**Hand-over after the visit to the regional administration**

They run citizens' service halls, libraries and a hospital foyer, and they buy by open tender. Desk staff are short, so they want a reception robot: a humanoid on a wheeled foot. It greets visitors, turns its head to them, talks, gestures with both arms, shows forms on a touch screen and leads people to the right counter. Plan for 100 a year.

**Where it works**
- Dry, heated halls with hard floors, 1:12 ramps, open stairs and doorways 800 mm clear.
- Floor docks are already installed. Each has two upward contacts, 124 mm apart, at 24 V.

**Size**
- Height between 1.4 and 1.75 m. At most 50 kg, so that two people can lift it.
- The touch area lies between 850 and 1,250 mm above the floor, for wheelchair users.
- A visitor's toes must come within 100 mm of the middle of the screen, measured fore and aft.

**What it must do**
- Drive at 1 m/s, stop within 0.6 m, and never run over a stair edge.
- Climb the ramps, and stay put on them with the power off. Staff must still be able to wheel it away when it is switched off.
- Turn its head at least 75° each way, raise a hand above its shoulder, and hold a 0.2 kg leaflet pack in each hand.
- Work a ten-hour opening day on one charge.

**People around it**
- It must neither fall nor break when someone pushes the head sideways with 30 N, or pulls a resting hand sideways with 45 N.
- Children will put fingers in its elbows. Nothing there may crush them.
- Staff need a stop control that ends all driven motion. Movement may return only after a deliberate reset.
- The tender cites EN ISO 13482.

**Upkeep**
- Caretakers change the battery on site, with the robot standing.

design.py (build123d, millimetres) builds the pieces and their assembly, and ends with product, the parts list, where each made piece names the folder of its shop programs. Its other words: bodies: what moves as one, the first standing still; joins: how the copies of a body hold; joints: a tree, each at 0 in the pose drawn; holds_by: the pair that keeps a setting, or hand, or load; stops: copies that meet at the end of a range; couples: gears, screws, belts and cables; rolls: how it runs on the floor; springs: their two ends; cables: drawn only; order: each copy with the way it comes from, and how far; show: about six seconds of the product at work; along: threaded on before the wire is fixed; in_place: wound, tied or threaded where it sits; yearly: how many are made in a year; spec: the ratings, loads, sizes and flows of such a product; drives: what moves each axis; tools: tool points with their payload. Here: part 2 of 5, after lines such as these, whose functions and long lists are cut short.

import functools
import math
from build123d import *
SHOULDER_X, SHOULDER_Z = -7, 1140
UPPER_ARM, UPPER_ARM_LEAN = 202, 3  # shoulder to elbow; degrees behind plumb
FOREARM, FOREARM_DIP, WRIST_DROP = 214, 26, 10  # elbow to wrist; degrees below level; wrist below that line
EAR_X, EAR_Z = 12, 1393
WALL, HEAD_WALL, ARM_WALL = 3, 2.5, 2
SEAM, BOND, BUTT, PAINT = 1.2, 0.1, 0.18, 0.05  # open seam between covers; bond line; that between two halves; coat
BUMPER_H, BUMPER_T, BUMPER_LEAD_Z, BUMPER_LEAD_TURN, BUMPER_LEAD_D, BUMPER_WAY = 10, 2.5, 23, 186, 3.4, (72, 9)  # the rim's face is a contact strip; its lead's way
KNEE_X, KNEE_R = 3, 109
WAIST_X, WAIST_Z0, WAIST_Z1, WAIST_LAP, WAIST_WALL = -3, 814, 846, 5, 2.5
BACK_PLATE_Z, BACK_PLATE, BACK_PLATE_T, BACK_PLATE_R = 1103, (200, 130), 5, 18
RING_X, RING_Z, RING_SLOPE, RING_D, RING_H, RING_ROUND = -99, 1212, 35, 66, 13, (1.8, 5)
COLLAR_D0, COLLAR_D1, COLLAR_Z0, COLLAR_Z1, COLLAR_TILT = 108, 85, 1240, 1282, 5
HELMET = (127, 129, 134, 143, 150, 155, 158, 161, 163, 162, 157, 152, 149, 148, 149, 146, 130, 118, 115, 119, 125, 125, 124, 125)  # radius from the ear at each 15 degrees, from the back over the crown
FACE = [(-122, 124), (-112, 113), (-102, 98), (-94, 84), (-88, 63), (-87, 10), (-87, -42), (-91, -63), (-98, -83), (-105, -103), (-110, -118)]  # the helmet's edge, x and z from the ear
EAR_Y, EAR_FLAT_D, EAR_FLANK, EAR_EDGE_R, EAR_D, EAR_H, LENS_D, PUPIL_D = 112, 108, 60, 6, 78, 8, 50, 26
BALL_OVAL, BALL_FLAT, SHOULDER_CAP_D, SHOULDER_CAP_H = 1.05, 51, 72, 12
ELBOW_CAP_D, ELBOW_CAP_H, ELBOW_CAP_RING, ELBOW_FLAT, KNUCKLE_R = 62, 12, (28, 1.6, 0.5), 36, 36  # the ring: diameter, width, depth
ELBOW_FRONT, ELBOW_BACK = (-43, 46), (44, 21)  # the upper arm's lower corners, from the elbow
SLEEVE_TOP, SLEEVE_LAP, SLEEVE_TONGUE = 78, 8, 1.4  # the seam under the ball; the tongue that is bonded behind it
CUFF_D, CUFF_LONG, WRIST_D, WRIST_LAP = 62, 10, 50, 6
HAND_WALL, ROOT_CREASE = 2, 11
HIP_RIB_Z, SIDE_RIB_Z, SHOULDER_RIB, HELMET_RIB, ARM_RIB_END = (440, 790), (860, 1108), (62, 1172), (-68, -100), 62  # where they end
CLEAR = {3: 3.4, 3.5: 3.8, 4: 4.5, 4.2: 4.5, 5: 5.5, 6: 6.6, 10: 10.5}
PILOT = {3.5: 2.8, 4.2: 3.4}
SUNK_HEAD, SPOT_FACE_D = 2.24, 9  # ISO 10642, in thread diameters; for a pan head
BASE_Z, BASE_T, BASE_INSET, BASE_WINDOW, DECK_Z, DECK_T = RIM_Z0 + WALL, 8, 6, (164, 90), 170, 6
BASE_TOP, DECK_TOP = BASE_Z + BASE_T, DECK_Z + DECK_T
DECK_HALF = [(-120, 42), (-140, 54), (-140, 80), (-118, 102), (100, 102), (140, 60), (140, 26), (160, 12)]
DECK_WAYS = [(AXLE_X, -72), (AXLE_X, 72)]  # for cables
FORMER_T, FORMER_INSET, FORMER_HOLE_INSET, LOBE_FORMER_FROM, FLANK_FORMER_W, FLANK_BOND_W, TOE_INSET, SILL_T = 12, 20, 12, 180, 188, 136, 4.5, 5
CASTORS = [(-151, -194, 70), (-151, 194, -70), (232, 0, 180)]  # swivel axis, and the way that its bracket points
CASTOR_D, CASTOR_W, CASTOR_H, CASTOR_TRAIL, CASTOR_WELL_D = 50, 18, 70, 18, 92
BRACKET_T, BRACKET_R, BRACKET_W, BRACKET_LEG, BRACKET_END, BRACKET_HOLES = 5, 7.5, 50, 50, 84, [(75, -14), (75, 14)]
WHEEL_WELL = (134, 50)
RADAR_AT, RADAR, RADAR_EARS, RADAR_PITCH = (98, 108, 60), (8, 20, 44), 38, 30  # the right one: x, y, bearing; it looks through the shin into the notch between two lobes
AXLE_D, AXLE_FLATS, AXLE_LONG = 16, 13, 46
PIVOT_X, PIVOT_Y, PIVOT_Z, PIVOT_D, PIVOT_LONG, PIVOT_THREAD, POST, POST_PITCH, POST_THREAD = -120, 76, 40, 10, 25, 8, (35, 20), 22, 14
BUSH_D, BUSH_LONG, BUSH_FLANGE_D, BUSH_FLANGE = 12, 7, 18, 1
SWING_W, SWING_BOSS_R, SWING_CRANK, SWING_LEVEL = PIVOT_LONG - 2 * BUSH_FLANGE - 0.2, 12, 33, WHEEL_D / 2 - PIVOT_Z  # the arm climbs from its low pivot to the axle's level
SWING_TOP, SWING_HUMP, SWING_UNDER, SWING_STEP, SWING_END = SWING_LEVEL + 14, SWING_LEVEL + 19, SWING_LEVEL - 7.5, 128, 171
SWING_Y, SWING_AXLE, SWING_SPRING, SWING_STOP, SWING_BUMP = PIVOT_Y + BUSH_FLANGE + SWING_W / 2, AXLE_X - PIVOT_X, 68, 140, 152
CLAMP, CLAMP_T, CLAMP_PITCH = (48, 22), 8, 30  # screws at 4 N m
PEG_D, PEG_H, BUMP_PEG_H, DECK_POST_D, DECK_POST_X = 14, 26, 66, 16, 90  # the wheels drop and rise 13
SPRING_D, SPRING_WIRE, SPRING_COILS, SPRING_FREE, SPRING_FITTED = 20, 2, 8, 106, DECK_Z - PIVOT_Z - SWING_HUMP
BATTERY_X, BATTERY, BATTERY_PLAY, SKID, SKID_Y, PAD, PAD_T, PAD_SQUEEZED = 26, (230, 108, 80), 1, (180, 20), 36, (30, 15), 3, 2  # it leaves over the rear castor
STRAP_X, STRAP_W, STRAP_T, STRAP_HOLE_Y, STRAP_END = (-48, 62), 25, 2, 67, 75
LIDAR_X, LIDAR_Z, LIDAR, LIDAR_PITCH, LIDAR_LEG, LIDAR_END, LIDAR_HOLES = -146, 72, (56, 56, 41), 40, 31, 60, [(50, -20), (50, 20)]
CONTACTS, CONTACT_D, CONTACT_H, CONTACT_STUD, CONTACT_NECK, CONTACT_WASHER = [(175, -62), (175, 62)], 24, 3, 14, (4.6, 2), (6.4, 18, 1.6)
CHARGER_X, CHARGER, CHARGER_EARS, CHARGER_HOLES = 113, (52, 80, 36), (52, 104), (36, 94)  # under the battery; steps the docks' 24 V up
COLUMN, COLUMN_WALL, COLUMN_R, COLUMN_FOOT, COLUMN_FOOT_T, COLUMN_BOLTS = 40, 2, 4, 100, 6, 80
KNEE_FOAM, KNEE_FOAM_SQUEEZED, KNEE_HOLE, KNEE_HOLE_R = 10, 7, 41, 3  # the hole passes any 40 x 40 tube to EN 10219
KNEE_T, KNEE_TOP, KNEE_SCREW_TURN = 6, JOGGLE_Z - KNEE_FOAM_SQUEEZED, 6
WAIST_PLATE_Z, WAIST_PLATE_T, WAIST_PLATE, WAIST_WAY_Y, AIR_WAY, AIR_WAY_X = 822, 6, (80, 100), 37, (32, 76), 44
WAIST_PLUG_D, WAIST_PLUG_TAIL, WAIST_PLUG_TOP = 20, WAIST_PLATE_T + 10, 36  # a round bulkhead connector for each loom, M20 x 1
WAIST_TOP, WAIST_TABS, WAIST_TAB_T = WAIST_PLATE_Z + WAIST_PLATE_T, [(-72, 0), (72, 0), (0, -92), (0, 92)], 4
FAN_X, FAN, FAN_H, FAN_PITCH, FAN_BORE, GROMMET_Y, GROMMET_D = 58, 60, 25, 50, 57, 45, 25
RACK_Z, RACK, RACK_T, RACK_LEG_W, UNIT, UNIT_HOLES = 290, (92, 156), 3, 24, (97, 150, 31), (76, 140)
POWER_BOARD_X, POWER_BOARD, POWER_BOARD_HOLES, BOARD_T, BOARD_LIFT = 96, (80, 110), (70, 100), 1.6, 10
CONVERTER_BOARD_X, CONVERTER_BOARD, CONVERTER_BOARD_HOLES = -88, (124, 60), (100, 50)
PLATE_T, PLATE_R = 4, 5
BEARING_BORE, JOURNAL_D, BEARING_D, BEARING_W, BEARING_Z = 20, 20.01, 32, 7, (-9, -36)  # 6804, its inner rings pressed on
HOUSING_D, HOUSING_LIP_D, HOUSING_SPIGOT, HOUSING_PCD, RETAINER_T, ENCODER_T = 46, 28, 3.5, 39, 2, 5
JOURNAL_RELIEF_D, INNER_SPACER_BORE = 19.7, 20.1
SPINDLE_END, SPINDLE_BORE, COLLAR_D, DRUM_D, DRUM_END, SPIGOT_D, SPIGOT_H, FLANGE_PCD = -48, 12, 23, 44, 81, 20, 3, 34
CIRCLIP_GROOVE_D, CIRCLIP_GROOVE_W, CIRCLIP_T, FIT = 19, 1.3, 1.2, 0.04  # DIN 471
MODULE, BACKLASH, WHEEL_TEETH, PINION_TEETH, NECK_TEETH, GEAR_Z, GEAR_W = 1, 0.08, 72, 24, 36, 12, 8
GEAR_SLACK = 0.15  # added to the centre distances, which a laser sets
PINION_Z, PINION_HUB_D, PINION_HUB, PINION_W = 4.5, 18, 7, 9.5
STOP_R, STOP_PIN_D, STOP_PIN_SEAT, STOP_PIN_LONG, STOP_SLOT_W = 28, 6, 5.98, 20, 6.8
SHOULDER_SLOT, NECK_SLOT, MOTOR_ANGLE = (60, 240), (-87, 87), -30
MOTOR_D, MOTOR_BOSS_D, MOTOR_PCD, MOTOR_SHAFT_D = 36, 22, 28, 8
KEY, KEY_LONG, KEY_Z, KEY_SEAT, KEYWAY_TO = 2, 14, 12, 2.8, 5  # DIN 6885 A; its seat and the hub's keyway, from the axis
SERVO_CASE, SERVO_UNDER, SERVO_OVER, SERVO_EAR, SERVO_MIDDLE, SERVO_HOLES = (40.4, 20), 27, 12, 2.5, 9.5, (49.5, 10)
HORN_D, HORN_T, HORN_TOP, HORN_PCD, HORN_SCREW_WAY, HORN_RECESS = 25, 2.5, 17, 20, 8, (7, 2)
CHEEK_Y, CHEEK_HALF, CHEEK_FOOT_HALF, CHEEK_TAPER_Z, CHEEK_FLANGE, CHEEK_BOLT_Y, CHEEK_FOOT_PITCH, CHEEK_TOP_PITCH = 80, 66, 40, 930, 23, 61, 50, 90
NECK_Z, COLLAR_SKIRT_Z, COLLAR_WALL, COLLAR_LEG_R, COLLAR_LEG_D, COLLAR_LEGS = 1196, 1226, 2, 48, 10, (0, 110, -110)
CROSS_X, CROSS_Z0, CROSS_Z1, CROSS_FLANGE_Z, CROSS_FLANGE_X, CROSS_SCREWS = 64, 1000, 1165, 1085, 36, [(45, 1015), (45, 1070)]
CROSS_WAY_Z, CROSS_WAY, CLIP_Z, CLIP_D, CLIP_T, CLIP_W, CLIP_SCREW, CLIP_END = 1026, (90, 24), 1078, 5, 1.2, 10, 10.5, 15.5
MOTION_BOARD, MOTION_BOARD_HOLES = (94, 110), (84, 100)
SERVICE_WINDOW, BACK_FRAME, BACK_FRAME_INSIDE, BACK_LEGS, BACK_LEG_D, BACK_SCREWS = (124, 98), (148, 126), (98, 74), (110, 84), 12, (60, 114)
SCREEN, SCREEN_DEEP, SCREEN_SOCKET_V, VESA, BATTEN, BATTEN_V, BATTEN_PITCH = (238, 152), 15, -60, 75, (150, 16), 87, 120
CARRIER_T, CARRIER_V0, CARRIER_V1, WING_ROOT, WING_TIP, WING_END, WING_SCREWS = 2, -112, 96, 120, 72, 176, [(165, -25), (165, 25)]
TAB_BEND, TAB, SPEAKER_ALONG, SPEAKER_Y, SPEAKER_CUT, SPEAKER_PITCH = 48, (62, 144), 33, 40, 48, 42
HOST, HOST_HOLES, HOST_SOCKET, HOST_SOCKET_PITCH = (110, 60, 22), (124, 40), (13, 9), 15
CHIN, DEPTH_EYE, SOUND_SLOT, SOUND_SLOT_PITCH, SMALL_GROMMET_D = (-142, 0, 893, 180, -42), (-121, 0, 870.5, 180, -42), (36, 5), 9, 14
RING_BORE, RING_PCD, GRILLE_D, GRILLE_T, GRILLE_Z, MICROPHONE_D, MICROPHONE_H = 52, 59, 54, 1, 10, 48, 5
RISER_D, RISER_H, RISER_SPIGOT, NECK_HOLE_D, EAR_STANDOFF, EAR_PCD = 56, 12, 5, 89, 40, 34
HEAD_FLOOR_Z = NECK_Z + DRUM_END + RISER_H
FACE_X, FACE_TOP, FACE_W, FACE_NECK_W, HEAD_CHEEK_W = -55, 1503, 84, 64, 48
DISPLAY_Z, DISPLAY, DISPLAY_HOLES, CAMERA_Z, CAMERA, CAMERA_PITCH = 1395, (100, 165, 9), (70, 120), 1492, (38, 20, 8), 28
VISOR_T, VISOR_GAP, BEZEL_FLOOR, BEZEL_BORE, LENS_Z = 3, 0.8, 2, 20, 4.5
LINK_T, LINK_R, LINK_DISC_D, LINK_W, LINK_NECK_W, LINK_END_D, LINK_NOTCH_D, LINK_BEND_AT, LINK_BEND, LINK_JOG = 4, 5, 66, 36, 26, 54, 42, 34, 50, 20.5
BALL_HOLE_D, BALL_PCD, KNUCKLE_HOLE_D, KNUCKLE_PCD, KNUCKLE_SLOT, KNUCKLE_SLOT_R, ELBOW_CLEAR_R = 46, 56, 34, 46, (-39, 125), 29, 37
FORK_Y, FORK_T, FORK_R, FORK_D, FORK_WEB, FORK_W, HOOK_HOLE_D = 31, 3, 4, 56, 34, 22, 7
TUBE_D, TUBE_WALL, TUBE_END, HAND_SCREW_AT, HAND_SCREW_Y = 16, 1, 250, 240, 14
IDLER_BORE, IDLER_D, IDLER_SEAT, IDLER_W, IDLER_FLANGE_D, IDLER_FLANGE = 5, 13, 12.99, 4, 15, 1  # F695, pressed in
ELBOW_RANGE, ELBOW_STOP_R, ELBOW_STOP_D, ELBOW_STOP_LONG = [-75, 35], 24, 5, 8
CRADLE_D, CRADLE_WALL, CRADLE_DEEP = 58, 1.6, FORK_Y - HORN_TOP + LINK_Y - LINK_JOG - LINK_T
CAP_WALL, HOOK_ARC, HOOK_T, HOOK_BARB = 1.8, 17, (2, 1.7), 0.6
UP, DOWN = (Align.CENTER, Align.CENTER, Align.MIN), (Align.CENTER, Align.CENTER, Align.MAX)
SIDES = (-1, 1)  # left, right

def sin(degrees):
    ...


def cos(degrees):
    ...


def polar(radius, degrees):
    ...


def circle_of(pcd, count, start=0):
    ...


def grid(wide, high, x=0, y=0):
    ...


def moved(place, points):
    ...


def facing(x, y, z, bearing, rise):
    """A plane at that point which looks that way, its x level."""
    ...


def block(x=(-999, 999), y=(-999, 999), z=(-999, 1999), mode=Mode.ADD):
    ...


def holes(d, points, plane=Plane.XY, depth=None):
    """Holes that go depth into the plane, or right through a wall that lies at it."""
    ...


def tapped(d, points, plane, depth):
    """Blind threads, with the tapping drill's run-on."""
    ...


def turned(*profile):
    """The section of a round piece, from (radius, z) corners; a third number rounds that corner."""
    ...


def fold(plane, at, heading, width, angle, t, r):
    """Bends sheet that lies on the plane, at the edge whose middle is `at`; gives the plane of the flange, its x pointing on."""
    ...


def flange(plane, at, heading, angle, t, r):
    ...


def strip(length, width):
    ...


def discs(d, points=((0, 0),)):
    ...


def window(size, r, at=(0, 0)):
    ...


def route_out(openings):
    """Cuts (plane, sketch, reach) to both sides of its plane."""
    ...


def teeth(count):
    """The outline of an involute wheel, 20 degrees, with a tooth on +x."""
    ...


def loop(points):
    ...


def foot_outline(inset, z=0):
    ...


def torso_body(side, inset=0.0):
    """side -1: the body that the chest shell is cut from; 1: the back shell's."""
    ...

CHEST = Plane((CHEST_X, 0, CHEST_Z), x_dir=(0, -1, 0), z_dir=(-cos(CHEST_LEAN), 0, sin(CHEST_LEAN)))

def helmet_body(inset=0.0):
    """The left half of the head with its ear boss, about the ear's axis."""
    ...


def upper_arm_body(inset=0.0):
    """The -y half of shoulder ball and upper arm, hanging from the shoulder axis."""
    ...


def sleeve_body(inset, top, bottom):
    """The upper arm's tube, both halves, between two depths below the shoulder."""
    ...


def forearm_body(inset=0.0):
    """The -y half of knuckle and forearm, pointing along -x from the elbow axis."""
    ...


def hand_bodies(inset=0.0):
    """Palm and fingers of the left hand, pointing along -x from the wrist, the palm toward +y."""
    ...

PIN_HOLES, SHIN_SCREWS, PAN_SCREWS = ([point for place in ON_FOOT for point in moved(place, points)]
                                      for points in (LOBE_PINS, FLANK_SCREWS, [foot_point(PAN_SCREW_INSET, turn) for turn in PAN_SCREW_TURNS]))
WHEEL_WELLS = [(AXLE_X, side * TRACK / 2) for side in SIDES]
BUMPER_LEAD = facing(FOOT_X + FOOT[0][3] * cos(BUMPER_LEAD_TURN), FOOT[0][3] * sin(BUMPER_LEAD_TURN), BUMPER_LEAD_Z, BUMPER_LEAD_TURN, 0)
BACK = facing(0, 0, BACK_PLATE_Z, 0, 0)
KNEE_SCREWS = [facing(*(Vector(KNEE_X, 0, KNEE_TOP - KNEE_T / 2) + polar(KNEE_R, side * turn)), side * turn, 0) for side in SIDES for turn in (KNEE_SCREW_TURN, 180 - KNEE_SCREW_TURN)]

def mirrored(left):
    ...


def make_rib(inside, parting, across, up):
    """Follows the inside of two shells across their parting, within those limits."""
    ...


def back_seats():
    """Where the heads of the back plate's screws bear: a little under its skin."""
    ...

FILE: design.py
def make_back_plate():
    with BuildPart() as plate:
        extrude(BACK.offset(CROSS_X) * window(BACK_PLATE, BACK_PLATE_R), amount=100)
        add(torso_body(1, -BOND / 2 - BACK_PLATE_T), mode=Mode.INTERSECT)
        add(torso_body(1, -BOND / 2), mode=Mode.SUBTRACT)
        with Locations(*back_seats()):
            Cylinder(CLEAR[4.2] / 2, 20, mode=Mode.SUBTRACT)
            Cylinder(SPOT_FACE_D / 2, 10, align=UP, mode=Mode.SUBTRACT)
    return plate.part


def make_back_frame():
    """Bonded round the service window."""
    foot = BACK.offset(CROSS_X + PLATE_T)
    with BuildPart() as frame:
        with BuildSketch(foot):
            RectangleRounded(*BACK_FRAME, 12)
            RectangleRounded(*BACK_FRAME_INSIDE, 10, mode=Mode.SUBTRACT)
        extrude(amount=100)
        add(torso_body(1, WALL + BOND + 2.5), mode=Mode.SUBTRACT)
        extrude(foot * discs(BACK_LEG_D - 0.5, grid(*BACK_LEGS)), amount=100)
        with Locations(*back_seats()):
            Cylinder(5, 18, align=DOWN)
        add(torso_body(1, WALL + BOND), mode=Mode.INTERSECT)
        with Locations(*back_seats()):
            Cylinder(PILOT[4.2] / 2, 40, mode=Mode.SUBTRACT)
        holes(CLEAR[4], grid(*BACK_LEGS), foot)
        holes(8, grid(*BACK_LEGS), foot.offset(104), 100)
    return frame.part


def make_neck_collar():
    deck = NECK_Z + PLATE_T
    legs = [polar(COLLAR_LEG_R, turn) for turn in COLLAR_LEGS]
    with BuildPart() as collar:
        for wall, mode in ((0, Mode.ADD), (COLLAR_WALL, Mode.SUBTRACT)):
            for z, tilt, d in ((COLLAR_SKIRT_Z, 0, COLLAR_D0), (COLLAR_Z0, COLLAR_TILT, COLLAR_D0), (COLLAR_Z1, 0, COLLAR_D1)):
                with BuildSketch(Plane(Location((0, 0, z - deck), (0, -tilt, 0)))):
                    Circle(d / 2 - wall)
            loft(ruled=True, mode=mode)
        extrude(discs(COLLAR_LEG_D, legs), amount=COLLAR_SKIRT_Z - deck + 8)
        holes(PILOT[4.2], legs, Plane.XY.offset(14), 14)
    return collar.part


def make_chest_ring():
    r, bore, seat = RING_D / 2, RING_BORE / 2, GRILLE_D / 2 + BOND
    with BuildPart() as ring:
        revolve(turned((bore, 0), (r, 0, RING_ROUND[0]), (r, RING_H, RING_ROUND[1]), (seat + 0.5, RING_H), (seat, RING_H - 0.5), (seat, GRILLE_Z), (bore, GRILLE_Z)), Axis.Z)
        tapped(3, circle_of(RING_PCD, 2), Plane(Rot(180, 0, 0)), 6)
    return ring.part


def make_grille():
    with BuildPart() as grille:
        extrude(discs(GRILLE_D), amount=GRILLE_T)
        holes(2.5, [(0, 0), *circle_of(14, 6), *circle_of(28, 12), *circle_of(42, 18)])
    return grille.part


def helmet_openings():
    with BuildSketch() as face:
        with BuildLine():
            Spline(FACE)
            Polyline(FACE[-1], (FACE[-1][0] - 8, FACE[-1][1] - 24), (-200, FACE[-1][1] - 24), (-200, FACE[0][1] + 20), (FACE[0][0] - 18, FACE[0][1] + 20), FACE[0])
        make_face()
    neck = Plane((-EAR_X, 0, -HELMET[18]), x_dir=(1, 0, 0), z_dir=(0, 0, -1)), discs(NECK_HOLE_D), 16
    return [(Plane.XZ, face.sketch, 200), (Plane.XZ.offset(EAR_Y), discs(CLEAR[4], circle_of(EAR_PCD, 3, 90)), 5), neck]


@functools.cache
def make_left_helmet():
    with BuildPart() as helmet:
        add(helmet_body())
        block(y=(-999, -BOND), mode=Mode.INTERSECT)
        add(helmet_body(HEAD_WALL), mode=Mode.SUBTRACT)
        route_out(helmet_openings())
    return helmet.part


def make_right_helmet():
    return mirrored(make_left_helmet())


def make_helmet_rib():
    return make_rib(helmet_body(HEAD_WALL), Plane.XZ, *[(start, 999) for start in HELMET_RIB])


def make_ear_bezel():
    """A stepped ring like a lens barrel; the screws of the helmet half lie under its lens."""
    r, seat = EAR_D / 2, LENS_D / 2 + BOND
    with BuildPart() as bezel:
        revolve(turned((BEZEL_BORE / 2, 0), (r, 0), (r, EAR_H, 2), (r - 5, EAR_H), (r - 5.7, EAR_H - 0.7), (seat + 4, EAR_H - 0.7), (seat + 3.3, EAR_H - 1.4), (seat + 0.5, EAR_H - 1.4),
                       (seat, EAR_H - 1.9), (seat, LENS_Z), (seat - 2, LENS_Z), (seat - 2, BEZEL_FLOOR), (BEZEL_BORE / 2, BEZEL_FLOOR)), Axis.Z)
        holes(CLEAR[4], circle_of(EAR_PCD, 3, 90))
    return bezel.part


def make_visor():
    """Smoked acrylic across the helmet's opening, in front of the face display.."""
    front = FACE_X - DISPLAY[2] - VISOR_T - EAR_X
    inside = helmet_body(HEAD_WALL + VISOR_GAP)
    middle, turns = Vector(front, 0, 0), range(0, 181, 10)
    reach = [min((p - start).length for start in (middle, middle + Vector(VISOR_T, 0, 0)) for face in inside.faces()
                 for p, _ in face.find_intersection_points(Axis(start, (0, -sin(turn), cos(turn)))) if (p - start).dot(Vector(0, -sin(turn), cos(turn))) > 0) for turn in turns]
    half = [Vector(r * sin(turn), r * cos(turn)) for r, turn in zip(reach, turns)]
    with BuildPart() as visor:
        extrude(Face(loop(half + [Vector(-p.X, p.Y) for p in half[-2:0:-1]])), amount=VISOR_T, dir=(0, 0, 1))
        holes(8, [(0, CAMERA_Z - EAR_Z)])
    return visor.part


def upper_arm_openings():
    flat = Plane.XZ.offset(BALL_FLAT)
    return [(flat, discs(BALL_HOLE_D), 5), (flat, discs(CLEAR[3], circle_of(BALL_PCD, 3, 90)), 5)]


@functools.cache
def make_left_upper_shell():
    """The left half of either shoulder ball, with the start of the upper arm."""
    with BuildPart() as shell:
        add(upper_arm_body())
        block(y=(-999, -BUTT / 2), z=(-SLEEVE_TOP, 999), mode=Mode.INTERSECT)
        add(upper_arm_body(ARM_WALL), mode=Mode.SUBTRACT)
        route_out(upper_arm_openings())
    return shell.part


def make_right_upper_shell():
    return mirrored(make_left_upper_shell())


def elbow_cut():
    """What the upper arm leaves free round the elbow."""
    with BuildSketch(Plane.XZ) as end:
        with Locations((0, -UPPER_ARM)):
            Polygon((0, 0), Vector(ELBOW_FRONT) * 1.5, (-70, -30), (70, -30), Vector(ELBOW_BACK) * 1.5, align=None)
            Circle(ELBOW_CLEAR_R)
    return end.sketch


def sleeve_room():
    """The sleeve's inside, which narrows behind its tongue."""
    with BuildPart() as room:
        add(sleeve_body(ARM_WALL + BOND + SLEEVE_TONGUE, SLEEVE_TOP - 3 * SLEEVE_LAP, SLEEVE_TOP + SLEEVE_LAP))
        add(sleeve_body(ARM_WALL, SLEEVE_TOP + 3, UPPER_ARM + 2))
    return room.part


def make_arm_sleeve():
    """The upper arm's skin is soft: it folds away from a finger in the crook or behind the elbow, and the nearest hard edge stays 70 from the forearm."""
    with BuildPart() as tube:
        add(sleeve_body(0, SLEEVE_TOP + BOND, UPPER_ARM))
        add(sleeve_body(ARM_WALL + BOND, SLEEVE_TOP - SLEEVE_LAP, SLEEVE_TOP + 2))
        add(sleeve_room(), mode=Mode.SUBTRACT)
        extrude(elbow_cut(), amount=60, both=True, mode=Mode.SUBTRACT)
    return tube.part


def make_arm_rib():
    return make_rib(upper_arm_body(ARM_WALL), Plane.XZ, (-999, 999), (-ARM_RIB_END, 999))


def forearm_openings():
    ahead, behind = (90 - turn for turn in KNUCKLE_SLOT)
    with BuildSketch() as slot:  # for the upper arm's link
        with BuildLine():
            CenterArc((0, 0), KNUCKLE_SLOT_R, behind, ahead - behind)
            CenterArc((0, 0), KNUCKLE_SLOT_R + 16, behind, ahead - behind)
            for turn in (ahead, behind):
                Line(polar(KNUCKLE_SLOT_R, turn), polar(KNUCKLE_SLOT_R + 16, turn))
        make_face()
        fillet(slot.vertices(), 4.5)
    flat = Plane.XZ.offset(ELBOW_FLAT)
    return [(Plane.XZ, slot.sketch, 60), (flat, discs(KNUCKLE_HOLE_D), 5), (flat, discs(CLEAR[3], circle_of(KNUCKLE_PCD, 3, 60)), 5)]


@functools.cache
def make_left_forearm_shell():
    """The left half of either forearm."""
    with BuildPart() as shell:
        add(forearm_body())
        block(x=(-FOREARM - WRIST_LAP, 999), y=(-999, -BOND), mode=Mode.INTERSECT)
        add(forearm_body(ARM_WALL), mode=Mode.SUBTRACT)
        route_out(forearm_openings())
    return shell.part


def make_right_forearm_shell():
    return mirrored(make_left_forearm_shell())


def make_cap(d, high, hole, ring=None):
    """A low dome; three hooks catch behind the edge of the hole under it, and their ramps let go at a firm pull."""
    r, edge, barb = d / 2, hole / 2 - 0.1, -ARM_WALL
    with BuildPart() as cap:
        for wall, mode in ((0, Mode.ADD), (CAP_WALL, Mode.SUBTRACT)):
            with BuildSketch(Plane.XZ) as dome:
                with BuildLine():
                    Polyline((0, high - wall), (0, 0), (r - wall, 0), (r - wall, 0.5 * high - wall))
                    TangentArc((0, high - wall), (r - wall, 0.5 * high - wall), tangent=(1, 0))
                make_face()
                fillet(dome.vertices().group_by(Axis.X)[-1].sort_by(Axis.Y)[-1], 4 - wall)
            revolve(axis=Axis.Z, mode=mode)
        if ring:
            across, wide, deep = ring
            with Locations((0, 0, high - 0.5 * high * (across / d) ** 2 + wide / 2 - deep)):
                Torus(across / 2, wide / 2, mode=Mode.SUBTRACT)
        top = high - CAP_WALL / 2 - 0.5 * high * (edge / r) ** 2
        root, tip = HOOK_T
        for turn in (0, 120, 240):
            with BuildSketch(Plane(Rot(0, 0, turn - HOOK_ARC / 2) * Rot(90, 0, 0))):
                Polygon((edge - root, top), (edge - tip, barb), (edge - tip, barb - 2.8), (edge - 0.4, barb - 2.8), (edge + HOOK_BARB, barb - HOOK_BARB - 0.3), (edge + HOOK_BARB, barb - HOOK_BARB),
                        (edge, barb), (edge, top), align=None)
            revolve(axis=Axis.Z, revolution_arc=HOOK_ARC)
    return cap.part


def make_shoulder_cap():
    return make_cap(SHOULDER_CAP_D, SHOULDER_CAP_H, BALL_HOLE_D)


def make_elbow_cap():
    return make_cap(ELBOW_CAP_D, ELBOW_CAP_H, KNUCKLE_HOLE_D, ELBOW_CAP_RING)


@functools.cache
def make_left_hand():
    along, screw = Plane(Rot(0, -90, 0)), Plane((FOREARM - HAND_SCREW_AT, HAND_SCREW_Y, 0), x_dir=(1, 0, 0), z_dir=(0, 1, 0))
    socket = TUBE_END - FOREARM + 0.5
    with BuildPart() as room:
        for body in hand_bodies(HAND_WALL):
            add(body)
        extrude(along * discs(2 * CUFF_D), amount=WRIST_LAP + 0.5 + HAND_WALL, mode=Mode.SUBTRACT)  # the floor of the wrist's recess
        extrude(along * discs(TUBE_D + 6), amount=socket + 2, mode=Mode.SUBTRACT)
        extrude(screw * discs(11), amount=60, both=True, mode=Mode.SUBTRACT)
    with BuildPart() as hand:
        for body in hand_bodies():
            add(body)
        revolve(along * turned((0, 0), (CUFF_D / 2, 0, 1.5), (CUFF_D / 2, CUFF_LONG, 4), (0, CUFF_LONG)), Axis.X)
        add(room.part, mode=Mode.SUBTRACT)
        revolve(along * turned((0, -5), (WRIST_D / 2 + 0.3, -5), (WRIST_D / 2 + 0.3, WRIST_LAP + 0.5), (TUBE_D / 2 + 1, WRIST_LAP + 0.5), (TUBE_D / 2 + 0.15, WRIST_LAP + 1.5),
                               (TUBE_D / 2 + 0.15, socket), (0, socket)), Axis.X, mode=Mode.SUBTRACT)
        holes(6, circle_of(32, 2), along.offset(22), 20)  # powder runs out here
        holes(7.2, [(0, 0)], screw.offset(30), 30)
        holes(CLEAR[3.5], [(0, 0)], screw, HAND_SCREW_Y)
        holes(PILOT[3.5], [(0, 0)], screw, 35)
    return hand.part


def make_right_hand():
    return mirrored(make_left_hand())


# ======== Chassis
BRACKETS = [Pos(x, y, CASTOR_H) * Rot(0, 0, way) for x, y, way in CASTORS]
BRACKET_SCREWS = [point for place in BRACKETS for point in moved(place, BRACKET_HOLES)]
PIVOT_POSTS = [(PIVOT_X, side * (PIVOT_Y - POST[1] / 2)) for side in SIDES]
DECK_POSTS = [(DECK_POST_X, side * PIVOT_Y) for side in SIDES]
POST_SCREWS = [(x + k * POST_PITCH / 2, y) for x, y in PIVOT_POSTS for k in SIDES] + DECK_POSTS
BASE_PEGS, BUMP_PEGS = ([(PIVOT_X + along, side * SWING_Y) for side in SIDES] for along in (SWING_STOP, SWING_BUMP))
BATTERY_PEGS = [(BATTERY_X - (BATTERY[0] + PEG_D) / 2 - PAD_SQUEEZED, 0), (BATTERY_X + (BATTERY[0] + PEG_D) / 2, 0)]
RADARS, RADAR_HOLES = [Pos(RADAR_AT[0], side * RADAR_AT[1], BASE_TOP) * Rot(0, 0, side * RADAR_AT[2]) for side in SIDES], [(0, k * RADAR_PITCH / 2) for k in SIDES]
SPRINGS = [(PIVOT_X + SWING_SPRING, side * SWING_Y) for side in SIDES]
STRAP_SCREWS = [(x, side * STRAP_HOLE_Y) for x in STRAP_X for side in SIDES]
LIDAR_SCREWS = moved(Pos(LIDAR_X, 0), LIDAR_HOLES)
CHARGER_SCREWS = grid(*CHARGER_HOLES, CHARGER_X)
HOOP_H = SILL_T + BATTERY[2] + BATTERY_PLAY
BATTERY_Z = DECK_Z - BATTERY_PLAY - BATTERY[2]
DECK_BOARD_SCREWS = grid(*POWER_BOARD_HOLES, POWER_BOARD_X) + grid(*CONVERTER_BOARD_HOLES[::-1], CONVERTER_BOARD_X)
CHEEK_FEET = grid(CHEEK_FOOT_PITCH, 2 * CHEEK_BOLT_Y, SHOULDER_X)
CHEEK_TOPS = grid(CHEEK_TOP_PITCH, 2 * CHEEK_BOLT_Y, SHOULDER_X)
UNDER = Plane(Rot(180, 0, 0))


def make_base_plate():
    with BuildPart() as plate:
        with BuildSketch():
            add(foot_outline(BASE_INSET))
            with Locations(*WHEEL_WELLS):
                RectangleRounded(*WHEEL_WELL, 10, mode=Mode.SUBTRACT)
            RectangleRounded(*BASE_WINDOW, 20, mode=Mode.SUBTRACT)
            with Locations((BUMPER_LEAD.origin.X, BUMPER_LEAD.origin.Y)):
                SlotOverall(*BUMPER_WAY, rotation=BUMPER_LEAD_TURN, mode=Mode.SUBTRACT)
        extrude(amount=BASE_T)
        holes(CASTOR_WELL_D, [castor[:2] for castor in CASTORS])
        holes(CONTACT_D + 4, CONTACTS)
        holes(CLEAR[5], PIN_HOLES)
        holes(5, BRACKET_SCREWS)
        holes(4, PAN_SCREWS + SHIN_SCREWS + LIDAR_SCREWS + CHARGER_SCREWS)
        holes(3, [point for place in RADARS for point in moved(place, RADAR_HOLES)])
        with Locations(*[Pos(x, y) * UNDER.location for x, y in POST_SCREWS + BASE_PEGS]):
            CounterSinkHole(CLEAR[6] / 2, SUNK_HEAD * 3 + 0.05, counter_sink_angle=90)
    return plate.part


def make_z_bracket(top, leg, drop, end, width, t, r, top_holes, foot_holes):
    """A shelf about the origin, a leg at x = leg, and a foot that ends at x = end."""
    with BuildPart() as bracket:
        with BuildSketch():
            add(top)
            strip(leg - r, width)
        extrude(amount=t)
        wall = fold(Plane.XY, (leg - r, 0), 0, width, -90, t, r)
        with BuildSketch(wall):
            strip(drop - 2 * r - t, width)
        extrude(amount=t)
        with BuildSketch(fold(wall, (drop - 2 * r - t, 0), 0, width, 90, t, r)) as toe:
            strip(end - leg - t - r, width)
            fillet(toe.vertices().group_by(Axis.X)[-1], 4)
        extrude(amount=t)
        holes(*top_holes)
        holes(*foot_holes, Plane.XY.offset(-drop))
    return bracket.part


def make_castor_bracket():
    return make_z_bracket(discs(BRACKET_W), BRACKET_LEG, CASTOR_H - BASE_TOP, BRACKET_END, BRACKET_W, BRACKET_T, BRACKET_R, (CLEAR[10], [(0, 0)]), (CLEAR[5], BRACKET_HOLES))


def make_lidar_bracket():
    return make_z_bracket(window(LIDAR[:2], 4), LIDAR_LEG, LIDAR_Z - STRAP_T - BASE_TOP, LIDAR_END, LIDAR[1], STRAP_T, STRAP_T,
                          (CLEAR[3], grid(LIDAR_PITCH, LIDAR_PITCH)), (CLEAR[4], LIDAR_HOLES))


def make_battery_skid():
    """With the rear lobe cover and one peg off, the battery slides out backward on two of these."""
    with BuildPart() as skid:
        extrude(window(SKID, 5), amount=SILL_T)
    return skid.part


def make_battery_strap():
    """A stirrup under the deck that the battery slides through."""
    t, half, leg = STRAP_T, BATTERY[1] / 2 + BATTERY_PLAY, HOOP_H - 3 * STRAP_T
    with BuildPart() as strap:
        Box(STRAP_W, 2 * (half - t), t, align=UP)
        for side in SIDES:
            wall = fold(Plane.XY, (0, side * (half - t)), side * 90, STRAP_W, -90, t, t)
            with BuildSketch(wall):
                strip(leg, STRAP_W)
            extrude(amount=t)
            with BuildSketch(fold(wall, (leg, 0), 0, STRAP_W, 90, t, t)) as toe:
                strip(STRAP_END - half - 2 * t, STRAP_W)
                fillet(toe.vertices().group_by(Axis.X)[-1], 3)
            extrude(amount=t)
        holes(CLEAR[4], [(0, side * STRAP_HOLE_Y) for side in SIDES], Plane.XY.offset(-HOOP_H))
    return strap.part


def make_pivot_post():
    high = DECK_Z - BASE_TOP
    with BuildPart() as post:
        Box(*POST, high, align=UP)
        for end in (UNDER, Plane.XY.offset(high)):
            tapped(6, [(k * POST_PITCH / 2, 0) for k in SIDES], end, POST_THREAD)
        holes(PIVOT_THREAD, [(0, PIVOT_Z - BASE_TOP)], Plane.XZ)
    return post.part

def make_round_post(d, high, tip, ends=1):
    with BuildPart() as post:
        revolve(turned((0, 0), (d / 2 - 0.5, 0), (d / 2, 0.5), (d / 2, high - tip), (d / 2 - tip, high), (0, high)), Axis.Z)
        for end in (UNDER, Plane.XY.offset(high))[:ends]:
            tapped(6, [(0, 0)], end, POST_THREAD)
    return post.part


def make_deck_post():
    return make_round_post(DECK_POST_D, DECK_Z - BASE_TOP, 0.5, 2)


def make_peg():
    """Guides the springs, ends the swing arms' drop, and holds the battery fore and aft."""
    return make_round_post(PEG_D, PEG_H, 1)


def make_bump_peg():
    """Hangs from the deck and ends a swing arm's rise."""
    return make_round_post(PEG_D, BUMP_PEG_H, 1)


def swing_outline():
    seat, slot, roof = SWING_SPRING - 14, AXLE_FLATS / 2 + FIT, SWING_LEVEL + AXLE_D / 2
    hump = [(seat, SWING_HUMP), (SWING_STEP, SWING_HUMP), (SWING_STEP + 12, SWING_TOP)]  # seats the spring and bridges the axle's slot
    over, under = (polar(SWING_BOSS_R, SWING_CRANK + turn) for turn in (90, -90))
    with BuildSketch() as outline:
        with BuildLine():
            Polyline(over, *hump, (SWING_END, SWING_TOP), (SWING_END, SWING_LEVEL), (SWING_STEP, SWING_LEVEL), (SWING_STEP, SWING_UNDER), (SWING_AXLE + slot, SWING_UNDER),
                     (SWING_AXLE + slot, roof), (SWING_AXLE - slot, roof), (SWING_AXLE - slot, SWING_UNDER), (seat + 2, SWING_UNDER), under)
            ThreePointArc(under, polar(SWING_BOSS_R, SWING_CRANK + 180), over)
        make_face()
        fillet([v for v in outline.vertices() if abs(v.Y - roof) < 0.01 or abs(v.Y - SWING_LEVEL) < 0.01 or v.X > SWING_END - 0.01], 4.2)
        for corner in ((seat + 2, SWING_UNDER), *hump):
            fillet(outline.vertices().sort_by_distance((*corner, 0))[0], 15)
    return outline.sketch


def make_swing_arm():
    with BuildPart() as arm:
        extrude(Plane.XZ * swing_outline(), amount=SWING_W / 2, both=True)
        holes(BUSH_D, [(0, 0)], Plane.XZ)
        tapped(6, [(SWING_AXLE + k * CLAMP_PITCH / 2, 0) for k in SIDES], UNDER.offset(-SWING_UNDER), POST_THREAD)
        holes(CLEAR[6], [(SWING_SPRING, 0)], Plane.XY.offset(SWING_HUMP), SWING_HUMP - SWING_UNDER)
    return arm.part


def make_axle_clamp():
    with BuildPart() as clamp:
        extrude(window(CLAMP, 3), amount=CLAMP_T)
        holes(CLEAR[6], [(k * CLAMP_PITCH / 2, 0) for k in SIDES])
    return clamp.part


def make_wheel_spring():
    with BuildPart() as spring:
        Cylinder(SPRING_D / 2, SPRING_FITTED, align=UP)
        Cylinder(SPRING_D / 2 - SPRING_WIRE, SPRING_FITTED, align=UP, mode=Mode.SUBTRACT)
    return spring.part


def make_deck():
    with BuildPart() as deck:
        with BuildSketch() as outline:
            Polygon(*[(x, -y) for x, y in DECK_HALF], *DECK_HALF[::-1], align=None)
            fillet(outline.vertices(), 10)
        extrude(amount=DECK_T)
        holes(GROMMET_D, DECK_WAYS)
        holes(CLEAR[6], POST_SCREWS + SPRINGS + BUMP_PEGS + BATTERY_PEGS)
        holes(4, STRAP_SCREWS)
        holes(6, grid(COLUMN_BOLTS, COLUMN_BOLTS))
        holes(3, DECK_BOARD_SCREWS)
    return deck.part


def make_dock_contact():
    r, neck, relief = CONTACT_D / 2, CONTACT_NECK[0] / 2, CONTACT_NECK[1]
    with BuildPart() as contact:
        revolve(turned((0, -CONTACT_H), (r - 1.5, -CONTACT_H), (r, 1.5 - CONTACT_H), (r, 0), (neck, 0), (neck, relief), (3, relief), (3, CONTACT_STUD - 0.7), (neck, CONTACT_STUD), (0, CONTACT_STUD)), Axis.Z)
    return contact.part


def make_column():
    with BuildPart() as column:
        with BuildSketch():
            RectangleRounded(COLUMN, COLUMN, COLUMN_R)
            RectangleRounded(COLUMN - 2 * COLUMN_WALL, COLUMN - 2 * COLUMN_WALL, COLUMN_R - COLUMN_WALL, mode=Mode.SUBTRACT)
        extrude(amount=WAIST_PLATE_Z - DECK_TOP - COLUMN_FOOT_T)
    return column.part


def make_column_foot():
    with BuildPart() as foot:
        extrude(window((COLUMN_FOOT, COLUMN_FOOT), 8), amount=COLUMN_FOOT_T)
        holes(CLEAR[6], grid(COLUMN_BOLTS, COLUMN_BOLTS))
        holes(COLUMN / 2, [(0, 0)])  # vents the tube for welding and coating
    return foot.part


def make_knee_plate():
    """The hips stand on it, the shins are screwed to its edge, and the fan hangs under it."""
    with BuildPart() as plate:
        with BuildSketch():
            add(discs(2 * (KNEE_R - WALL - BOND), [(KNEE_X, 0)]))
            add(window((KNEE_HOLE, KNEE_HOLE), KNEE_HOLE_R, ((KNEE_HOLE - COLUMN) / 2, 0)), mode=Mode.SUBTRACT)  # pushed against the tube's front face for welding
        extrude(amount=KNEE_T)
        holes(FAN_BORE, [(FAN_X, 0)])
        holes(4, grid(FAN_PITCH, FAN_PITCH, FAN_X))
        holes(GROMMET_D, [(0, side * GROMMET_Y) for side in SIDES])
        for screw in KNEE_SCREWS:
            tapped(3, [(0, KNEE_T - KNEE_TOP)], screw.offset(-WALL), 8)
    return plate.part


def make_waist_plate():
    with BuildPart() as plate:
        with BuildSketch():
            with Locations((WAIST_X, 0)):
                Ellipse(*WAIST_PLATE)
                with Locations(*[(side * AIR_WAY_X, 0) for side in SIDES]):
                    RectangleRounded(*AIR_WAY, 12, mode=Mode.SUBTRACT)
        extrude(amount=WAIST_PLATE_T)
        holes(WAIST_PLUG_D + 0.4, [(0, side * WAIST_WAY_Y) for side in SIDES])
        holes(6, CHEEK_FEET)
        holes(4, moved(Pos(WAIST_X, 0), WAIST_TABS))
    return plate.part


def make_rack_plate():
    """Its leg stands on the column's foot, and the knee plate lies on its horn."""
    with BuildPart() as plate:
        extrude(window(RACK, 6), amount=RACK_T)
        block((-RACK_LEG_W / 2, RACK_LEG_W / 2), (DECK_TOP + COLUMN_FOOT_T - RACK_Z, KNEE_TOP - KNEE_T - RACK_Z), (0, RACK_T))
        fillet(plate.edges().filter_by(Axis.Z).filter_by(lambda edge: abs(abs(edge.center().X) - RACK_LEG_W / 2) + abs(abs(edge.center().Y) - RACK[1] / 2) < 0.01), 4)
        holes(4, grid(*UNIT_HOLES))
    return plate.part


def make_board(size, pitch):
    with BuildPart() as board:
        extrude(window(size, 3), amount=BOARD_T)
        holes(3.2, grid(*pitch))
    return board.part


def make_power_board():
    return make_board(POWER_BOARD, POWER_BOARD_HOLES)


def make_converter_board():
    return make_board(CONVERTER_BOARD, CONVERTER_BOARD_HOLES)


def make_motion_board():
    return make_board(MOTION_BOARD, MOTION_BOARD_HOLES)


# ======== Spindle unit, three times
HOUSING_SCREWS, FLANGE_SCREWS, HORN_SCREWS = circle_of(HOUSING_PCD, 4, 45), circle_of(FLANGE_PCD, 6), circle_of(HORN_PCD, 4, 45)
MOTOR_AT = polar(MODULE * (WHEEL_TEETH + PINION_TEETH) / 2 + GEAR_SLACK, MOTOR_ANGLE)
MOTOR_SCREWS = moved(Pos(*MOTOR_AT), circle_of(MOTOR_PCD, 4, 45 + MOTOR_ANGLE))  # all four clear of the gear wheel
SERVO_SCREWS = grid(*SERVO_HOLES, SERVO_MIDDLE)
NECK_SERVO = Pos(-MODULE * (WHEEL_TEETH + NECK_TEETH) / 2 - GEAR_SLACK, 0, -SERVO_EAR) * Rot(0, 0, 90)


def make_bearing_housing():
    r, bore, back, lip = HOUSING_D / 2, BEARING_D / 2, BEARING_Z[1], BEARING_Z[0] + BEARING_W
    with BuildPart() as housing:
        revolve(turned((bore + 0.5, back), (r - 0.5, back), (r, back + 0.5), (r, -0.5), (r - 0.5, 0), (bore, 0), (bore, HOUSING_SPIGOT - 0.5), (bore - 0.5, HOUSING_SPIGOT),
                       (HOUSING_LIP_D / 2 + 0.3, HOUSING_SPIGOT), (HOUSING_LIP_D / 2 + 0.3, lip), (bore, lip), (bore, back + 0.5)), Axis.Z)
        for end in (Plane.XY, UNDER.offset(-back)):
            tapped(3, HOUSING_SCREWS, end, 9)
    return housing.part


def make_bearing_spacer():
    r, bore, long = BEARING_D / 2 - 0.1, HOUSING_LIP_D / 2 + 0.3, BEARING_Z[0] - BEARING_Z[1] - BEARING_W
    with BuildPart() as spacer:
        revolve(turned((bore, 0), (r - 0.3, 0), (r, 0.3), (r, long - 0.3), (r - 0.3, long), (bore, long)), Axis.Z)
    return spacer.part


def make_inner_spacer():
    """Leads the press force from one inner ring to the other; its belly centres it in the outer spacer until the spindle is in."""
    r, end, bore, long = HOUSING_LIP_D / 2, COLLAR_D / 2, INNER_SPACER_BORE / 2, BEARING_Z[0] - BEARING_Z[1] - BEARING_W
    with BuildPart() as spacer:
        revolve(turned((bore + 0.5, 0), (end, 0), (end, 1), (r, 3), (r, long - 3), (end, long - 1), (end, long), (bore + 0.5, long), (bore, long - 0.5), (bore, 0.5)), Axis.Z)
    return spacer.part


def make_bearing_retainer():
    with BuildPart() as retainer:
        extrude(discs(HOUSING_D + 1), amount=RETAINER_T)
        holes(HOUSING_LIP_D + 1, [(0, 0)])
        holes(CLEAR[3], HOUSING_SCREWS)
    return retainer.part


def make_spindle():
    """Tight only at its two bearing seats. A piloted sleeve backs the rear inner ring while it is pressed in, so the balls carry nothing."""
    journal, tail, relief, groove, seat, drum, spigot, bore = (d / 2 for d in (
        JOURNAL_D, BEARING_BORE - FIT, JOURNAL_RELIEF_D, CIRCLIP_GROOVE_D, COLLAR_D - FIT, DRUM_D, SPIGOT_D, SPINDLE_BORE))
    clip, collar, face, top = BEARING_Z[1], BEARING_Z[0] + BEARING_W, GEAR_Z + GEAR_W, DRUM_END + SPIGOT_H
    with BuildPart() as spindle:
        revolve(turned((bore + 0.7, SPINDLE_END), (tail - 1, SPINDLE_END), (tail, SPINDLE_END + 1), (tail, clip - CIRCLIP_GROOVE_W), (groove, clip - CIRCLIP_GROOVE_W),
                       (groove, clip), (journal, clip), (journal, clip + BEARING_W), (relief, clip + BEARING_W), (relief, BEARING_Z[0]), (journal, BEARING_Z[0]),
                       (journal, collar), (seat - 0.3, collar), (seat, collar + 0.3), (seat, face), (drum - 0.5, face), (drum, face + 0.5),
                       (drum, DRUM_END - 0.5), (drum - 0.5, DRUM_END), (spigot, DRUM_END), (spigot, top - 0.7), (spigot - 0.7, top), (bore + 0.7, top), (bore, top - 0.7),
                       (bore, SPINDLE_END + 0.7)), Axis.Z)
        for end in (UNDER.offset(-face), Plane.XY.offset(DRUM_END)):
            tapped(4, FLANGE_SCREWS, end, 12)
    return spindle.part


def make_gear_wheel():
    with BuildPart() as wheel:
        extrude(teeth(WHEEL_TEETH), amount=GEAR_W)
        holes(COLLAR_D, [(0, 0)])
        chamfer(wheel.edges().filter_by(GeomType.CIRCLE).filter_by(lambda edge: edge.is_closed), 0.5)
        holes(CLEAR[4], FLANGE_SCREWS)
        holes(STOP_PIN_SEAT, [(STOP_R, 0)])
    return wheel.part


def make_shoulder_pinion():
    with BuildPart() as pinion:
        extrude(discs(PINION_HUB_D), amount=PINION_HUB)
        extrude(Plane.XY.offset(PINION_HUB) * teeth(PINION_TEETH), amount=PINION_W)
        fillet(pinion.edges().filter_by(GeomType.CIRCLE).filter_by(lambda edge: edge.is_closed).sort_by(Axis.Z)[-1], 0.8)
        holes(MOTOR_SHAFT_D, [(0, 0)], Plane.XY.offset(8))
        chamfer(pinion.edges().filter_by(GeomType.CIRCLE).filter_by(lambda edge: edge.is_closed).group_by(Axis.Z)[0], 0.4)
        block((0, KEYWAY_TO), (-KEY / 2, KEY / 2), mode=Mode.SUBTRACT)  # the key carries the torque
        holes(4, [(0, 0)], facing(PINION_HUB_D / 2, 0, PINION_HUB / 2, 0, 0), PINION_HUB_D / 2 - 1)  # set screw onto the key
    return pinion.part


def make_neck_pinion():
    with BuildPart() as pinion:
        extrude(teeth(NECK_TEETH), amount=GEAR_W)
        holes(HORN_D + 0.1, [(0, 0)], UNDER, HORN_TOP - SERVO_EAR - GEAR_Z)
        holes(HORN_SCREW_WAY, [(0, 0)])
        holes(CLEAR[3], HORN_SCREWS)
    return pinion.part


# ======== Torso frame, head frame and arm bones
def spindle_seat(slot):
    """What a plate needs for a spindle unit: pilot, screws and the stop pin's slot."""
    holes(BEARING_D + 0.2, [(0, 0)])
    holes(CLEAR[3], HOUSING_SCREWS)
    spare = math.degrees((STOP_SLOT_W - STOP_PIN_D) / 2 / STOP_R)
    with BuildSketch() as arc:
        SlotArc(CenterArc((0, 0), STOP_R, slot[0] + spare, slot[1] - slot[0] - 2 * spare, mode=Mode.PRIVATE), STOP_SLOT_W)
    extrude(arc.sketch, amount=PLATE_T, both=True, mode=Mode.SUBTRACT)


SHOULDERS = [facing(SHOULDER_X, side * CHEEK_Y, SHOULDER_Z, side * 90, 0).location for side in SIDES]
NECK = Pos(0, 0, NECK_Z)
CARRIER = CHEST.offset(-SCREEN_DEEP - CARRIER_T)
WINGS = [flange(CARRIER, (-side * (CHEEK_Y + PLATE_T + BOND - CARRIER_T), 0), 90 + side * 90, -90, CARRIER_T, CARRIER_T) for side in SIDES]
WING_HOLES = [(along - SCREEN_DEEP - 2 * CARRIER_T, v) for along, v in WING_SCREWS]
SPEAKER_TAB = flange(CARRIER, (0, CARRIER_V0), -90, -TAB_BEND, CARRIER_T, CARRIER_T)
MOTION_BOARD_SCREWS = grid(*MOTION_BOARD_HOLES)
SPEAKERS = [(SPEAKER_ALONG, side * SPEAKER_Y) for side in SIDES]


def make_cheek():
    """Left and right alike, about the shoulder axis; flanges top and bottom point inward."""
    t, r = PLATE_T, PLATE_R
    top, foot, taper = NECK_Z - SHOULDER_Z - t - r, WAIST_TOP - SHOULDER_Z + t + r, CHEEK_TAPER_Z - SHOULDER_Z
    side_screws = [(x - SHOULDER_X, z - SHOULDER_Z) for x, z in CROSS_SCREWS] + moved(SHOULDERS[0].inverse() * WINGS[0].location, WING_HOLES)
    with BuildPart() as cheek:
        with BuildSketch():
            half = [(CHEEK_FOOT_HALF, foot), (CHEEK_FOOT_HALF, foot + 24), (CHEEK_HALF, taper), (CHEEK_HALF, top)]
            Polygon(*half, *[(-x, y) for x, y in half[::-1]], align=None)
            add(window((50, 90), 20, (0, taper - 5)), mode=Mode.SUBTRACT)
        extrude(amount=t)
        spindle_seat(SHOULDER_SLOT)
        holes(MOTOR_BOSS_D + 0.1, [MOTOR_AT])
        holes(CLEAR[3], MOTOR_SCREWS)
        holes(4, [(k * x, y) for x, y in side_screws for k in SIDES])
        for y, way, half, d, pitch in ((top, 90, CHEEK_HALF, 4, CHEEK_TOP_PITCH), (foot, -90, CHEEK_FOOT_HALF, CLEAR[6], CHEEK_FOOT_PITCH)):
            with BuildSketch(fold(Plane.XY, (0, y), way, 2 * half, -90, t, r)) as lip:
                strip(CHEEK_FLANGE, 2 * half)
                fillet(lip.vertices().group_by(Axis.X)[-1], 4)
                with Locations(*[(CHEEK_Y - r - CHEEK_BOLT_Y, k * pitch / 2) for k in SIDES]):
                    Circle(d / 2, mode=Mode.SUBTRACT)
            extrude(amount=t)
    return cheek.part


def make_neck_deck():
    with BuildPart() as deck:
        with BuildSketch() as outline:
            with Locations((SHOULDER_X, 0)):
                Rectangle(2 * CHEEK_HALF, 2 * CHEEK_Y - 2 * PLATE_R)
            with Locations(Pos(*moved(NECK_SERVO, [(SERVO_MIDDLE, SERVO_CASE[1])])[0])):  # the servo slides in from the front
                Rectangle(3 * SERVO_CASE[1] + 0.6, SERVO_CASE[0] + 0.6, mode=Mode.SUBTRACT)
            fillet([v for v in outline.vertices() if abs(v.Y) > CHEEK_BOLT_Y], 5)
        extrude(amount=PLATE_T)
        spindle_seat(NECK_SLOT)
        holes(4, moved(NECK_SERVO, SERVO_SCREWS))
        holes(CLEAR[4], CHEEK_TOPS + [polar(COLLAR_LEG_R, turn) for turn in COLLAR_LEGS])
    return deck.part


def make_cross_plate():
    """Braces the cheeks, carries the motion board and the back."""
    t, r, web = PLATE_T, PLATE_R, BACK.offset(CROSS_X)
    half, low, high = CHEEK_Y + PLATE_T + BOND - r, CROSS_Z0 - BACK_PLATE_Z, CROSS_FLANGE_Z - BACK_PLATE_Z
    with BuildPart() as plate:
        with BuildSketch(web) as outline:
            side = [(half, low), (half, high + 4), (half - 14, high + 18), (half - 14, CROSS_Z1 - BACK_PLATE_Z)]
            Polygon(*side, *[(-u, v) for u, v in side[::-1]], align=None)
            fillet(outline.vertices().group_by(Axis.Y)[-1], 5)
            add(window(CROSS_WAY, 10, (0, CROSS_WAY_Z - BACK_PLATE_Z)), mode=Mode.SUBTRACT)  # cables
        extrude(amount=t)
        holes(4, [*grid(*BACK_LEGS), (-CLIP_SCREW, CLIP_Z - BACK_PLATE_Z)], web)
        holes(3, MOTION_BOARD_SCREWS, web)
        for side in SIDES:
            with BuildSketch(fold(web, (side * half, (low + high) / 2), 90 - side * 90, high - low, -90, t, r)) as lip:
                strip(CROSS_X - r - CROSS_FLANGE_X, high - low)
                fillet(lip.vertices().group_by(Axis.X)[-1], 4)
            extrude(amount=t)
            holes(CLEAR[4], CROSS_SCREWS, Plane.XZ.offset(-side * CHEEK_Y))
    return plate.part


def make_screen_carrier():
    """Carries chest shell, screen, host and loudspeakers; its wings slide over the cheeks."""
    t = CARRIER_T
    half, wing = CHEEK_Y + PLATE_T + BOND - t, WING_END - SCREEN_DEEP - 2 * t
    with BuildPart() as carrier:
        with BuildSketch(CARRIER) as outline:
            side = [(TAB[1] / 2, CARRIER_V0), (TAB[1] / 2, CARRIER_V0 + 6), (half, CARRIER_V0 + 16), (half, CARRIER_V1)]
            Polygon(*side, *[(-u, v) for u, v in side[::-1]], align=None)
            fillet(outline.vertices().group_by(Axis.Y)[-1], 5)
            add(window((60, 20), 8, (0, SCREEN_SOCKET_V)), mode=Mode.SUBTRACT)  # the screen's plugs
        extrude(amount=t)
        holes(CLEAR[4], grid(VESA, VESA) + grid(BATTEN_PITCH, 2 * BATTEN_V), CARRIER)
        holes(3, grid(*HOST_HOLES), CARRIER)  # for clinch studs
        for side in SIDES:
            with BuildSketch(fold(CARRIER, (side * half, 0), 90 - side * 90, WING_ROOT, -90, t, t)) as leaf:
                edge = [(0, -WING_ROOT / 2), (10, -WING_ROOT / 2), (wing, -WING_TIP / 2)]
                Polygon(*edge, *[(u, -v) for u, v in edge[::-1]], align=None)
                fillet(leaf.vertices().group_by(Axis.X)[-1], 6)
                with Locations(*WING_HOLES):
                    Circle(CLEAR[4] / 2, mode=Mode.SUBTRACT)
            extrude(amount=t)
        with BuildSketch(fold(CARRIER, (0, CARRIER_V0), -90, TAB[1], -TAB_BEND, t, t)) as tab:
            strip(*TAB)
            fillet(tab.vertices().group_by(Axis.X)[-1], 5)
            with Locations((SPEAKER_ALONG, 0)):  # the sonar's lead
                Circle(SMALL_GROMMET_D / 2, mode=Mode.SUBTRACT)
            with Locations(*SPEAKERS):
                Circle(SPEAKER_CUT / 2, mode=Mode.SUBTRACT)
                with GridLocations(SPEAKER_PITCH, SPEAKER_PITCH, 2, 2):
                    Circle(CLEAR[3] / 2, mode=Mode.SUBTRACT)
        extrude(amount=t)
    return carrier.part


def make_chest_batten():
    with BuildPart() as batten:
        extrude(window(BATTEN, 4), amount=SCREEN_DEEP - WALL)
        holes(PILOT[4.2], [(k * BATTEN_PITCH / 2, 0) for k in SIDES])
    return batten.part


def make_head_riser():
    r, seat, spigot, bore, top = RISER_D / 2, SPIGOT_D / 2 + FIT, SPIGOT_D / 2, SPINDLE_BORE / 2, RISER_H + RISER_SPIGOT
    with BuildPart() as riser:
        revolve(turned((seat + 0.5, 0), (r - 0.5, 0), (r, 0.5), (r, RISER_H - 0.5), (r - 0.5, RISER_H), (spigot, RISER_H), (spigot, top - 0.7), (spigot - 0.7, top),
                       (bore, top, 1.5), (bore, SPIGOT_H + 0.5), (seat, SPIGOT_H + 0.5), (seat, 0.5)), Axis.Z)
        holes(CLEAR[4], FLANGE_SCREWS)
    return riser.part


HEAD_CHEEK_Y = EAR_Y - HEAD_WALL - BOND - EAR_STANDOFF
DISPLAY_SCREWS, CAMERA_SCREWS = grid(*DISPLAY_HOLES, 0, DISPLAY_Z), [(k * CAMERA_PITCH / 2, CAMERA_Z) for k in SIDES]


def make_head_frame():
    t, r = PLATE_T, PLATE_R
    half, front, root = HEAD_CHEEK_Y - t - r, FACE_X + t + r, HEAD_FLOOR_Z + t + r
    with BuildPart() as frame:
        with BuildSketch():
            side = [(front, FACE_NECK_W / 2), (front + 6, FACE_NECK_W / 2), (EAR_X - HEAD_CHEEK_W / 2, half - 6), (EAR_X - HEAD_CHEEK_W / 2, half), (EAR_X + HEAD_CHEEK_W / 2, half)]
            Polygon(*[(x, -y) for x, y in side], *side[::-1], align=None)
        extrude(amount=t)
        holes(SPIGOT_D + 0.2, [(0, 0)])
        holes(CLEAR[4], FLANGE_SCREWS)
        for side in SIDES:
            with BuildSketch(fold(Plane.XY, (EAR_X, side * half), side * 90, HEAD_CHEEK_W, 90, t, r)):
                strip(EAR_Z - root, HEAD_CHEEK_W)
                with Locations((EAR_Z - root, 0)):
                    Circle(HEAD_CHEEK_W / 2)
                    with PolarLocations(EAR_PCD / 2, 3):
                        Circle(2, mode=Mode.SUBTRACT)
            extrude(amount=t)
        with BuildSketch(fold(Plane.XY, (front, 0), 180, FACE_NECK_W, 90, t, r)) as face:
            edge = [(0, FACE_NECK_W / 2), (12, FACE_NECK_W / 2), (26, FACE_W / 2), (FACE_TOP - root - 24, FACE_W / 2), (FACE_TOP - root, CAMERA[0] / 2 + 3)]
            Polygon(*[(u, -v) for u, v in edge], *edge[::-1], align=None)
            add(window((110, 44), 12, (DISPLAY_Z - root, 0)), mode=Mode.SUBTRACT)
            with Locations((CAMERA_Z - root, 0)):
                Circle(6, mode=Mode.SUBTRACT)
            with Locations(*[(z - root, y) for y, z in DISPLAY_SCREWS + CAMERA_SCREWS]):
                Circle(CLEAR[3] / 2, mode=Mode.SUBTRACT)
        extrude(amount=t)
    return frame.part


def make_arm_link():
    """From the shoulder flange, x down the arm, jogged outward to the elbow servo; the ends of a notch stop the elbow."""
    t, r = LINK_T, LINK_R
    notch = (ELBOW_RANGE[1] - ELBOW_RANGE[0]) / 2 + math.degrees(math.asin(ELBOW_STOP_D / 2 / ELBOW_STOP_R))
    slope = (LINK_JOG - (2 * r + t) * (1 - cos(LINK_BEND))) / sin(LINK_BEND)
    with BuildPart() as link:
        with BuildSketch():
            Circle(LINK_DISC_D / 2)
            strip(LINK_BEND_AT, LINK_W)
        extrude(amount=t)
        holes(SPIGOT_D + 0.2, [(0, 0)])
        holes(CLEAR[4], FLANGE_SCREWS)
        holes(3, circle_of(BALL_PCD, 3, 180))
        jog = fold(Plane.XY, (LINK_BEND_AT, 0), 0, LINK_W, LINK_BEND, t, r)
        with BuildSketch(jog):
            strip(slope, LINK_W)
        extrude(amount=t)
        shank = fold(jog, (slope, 0), 0, LINK_W, -LINK_BEND, t, r)
        elbow = UPPER_ARM - shank.origin.X
        with BuildSketch(shank):
            edge = [(0, LINK_W / 2), (30, LINK_W / 2), (elbow - 50, LINK_NECK_W / 2), (elbow, LINK_NECK_W / 2)]
            Polygon(*[(u, -v) for u, v in edge], *edge[::-1], align=None)
            with Locations((elbow, 0)):
                Circle(LINK_END_D / 2)
                Polygon((0, 0), polar(2 * LINK_END_D, -notch), polar(2 * LINK_END_D, notch), align=None, mode=Mode.SUBTRACT)
                Circle(LINK_NOTCH_D / 2)
                Circle(IDLER_BORE / 2, mode=Mode.SUBTRACT)  # reamed: it pilots the idler screw's shoulder
            with Locations(*[(elbow - u, v) for u, v in SERVO_SCREWS]):
                Circle(2, mode=Mode.SUBTRACT)
        extrude(amount=t)
    return link.part


def make_servo_cradle():
    """Stands the elbow servo off the link; its drum closes the slot in the knuckle."""
    floor, reach = Plane.XY.offset(-CRADLE_DEEP), SERVO_HOLES[0] + 9
    with BuildPart() as cradle:
        extrude(floor * discs(CRADLE_D), amount=CRADLE_DEEP + HORN_TOP - 2)
        holes(CRADLE_D - 2 * CRADLE_WALL, [(0, 0)], Plane.XY.offset(HORN_TOP), HORN_TOP + CRADLE_DEEP - 2)
        block((0, 40), (-SERVO_CASE[1] / 2 - 0.5, SERVO_CASE[1] / 2 + 0.5), (-SERVO_UNDER - 1, HORN_TOP), Mode.SUBTRACT)
        with BuildSketch(floor):
            add(window((reach, SERVO_CASE[1] + 3), 3, (SERVO_MIDDLE, 0)))
        extrude(amount=CRADLE_DEEP)
        block([SERVO_MIDDLE + k * (SERVO_CASE[0] / 2 + 0.4) for k in SIDES], (-13, 13), (2 - CRADLE_DEEP, 1), Mode.SUBTRACT)
        with BuildSketch(floor):  # holds the idler's nut
            Circle(7)
        extrude(amount=6)
        with BuildSketch(floor):
            RegularPolygon(3.6, 6, major_radius=False)
        extrude(amount=3.3, mode=Mode.SUBTRACT)
        holes(CLEAR[4], [(0, 0), *SERVO_SCREWS], Plane.XY, CRADLE_DEEP)
    return cradle.part


FORK_PLANE = facing(-FORK_WEB - FORK_T, 0, -WRIST_DROP, 0, 0)
ELBOW_STOP = polar(ELBOW_STOP_R, 270 + UPPER_ARM_LEAN - FOREARM_DIP + sum(ELBOW_RANGE) / 2)
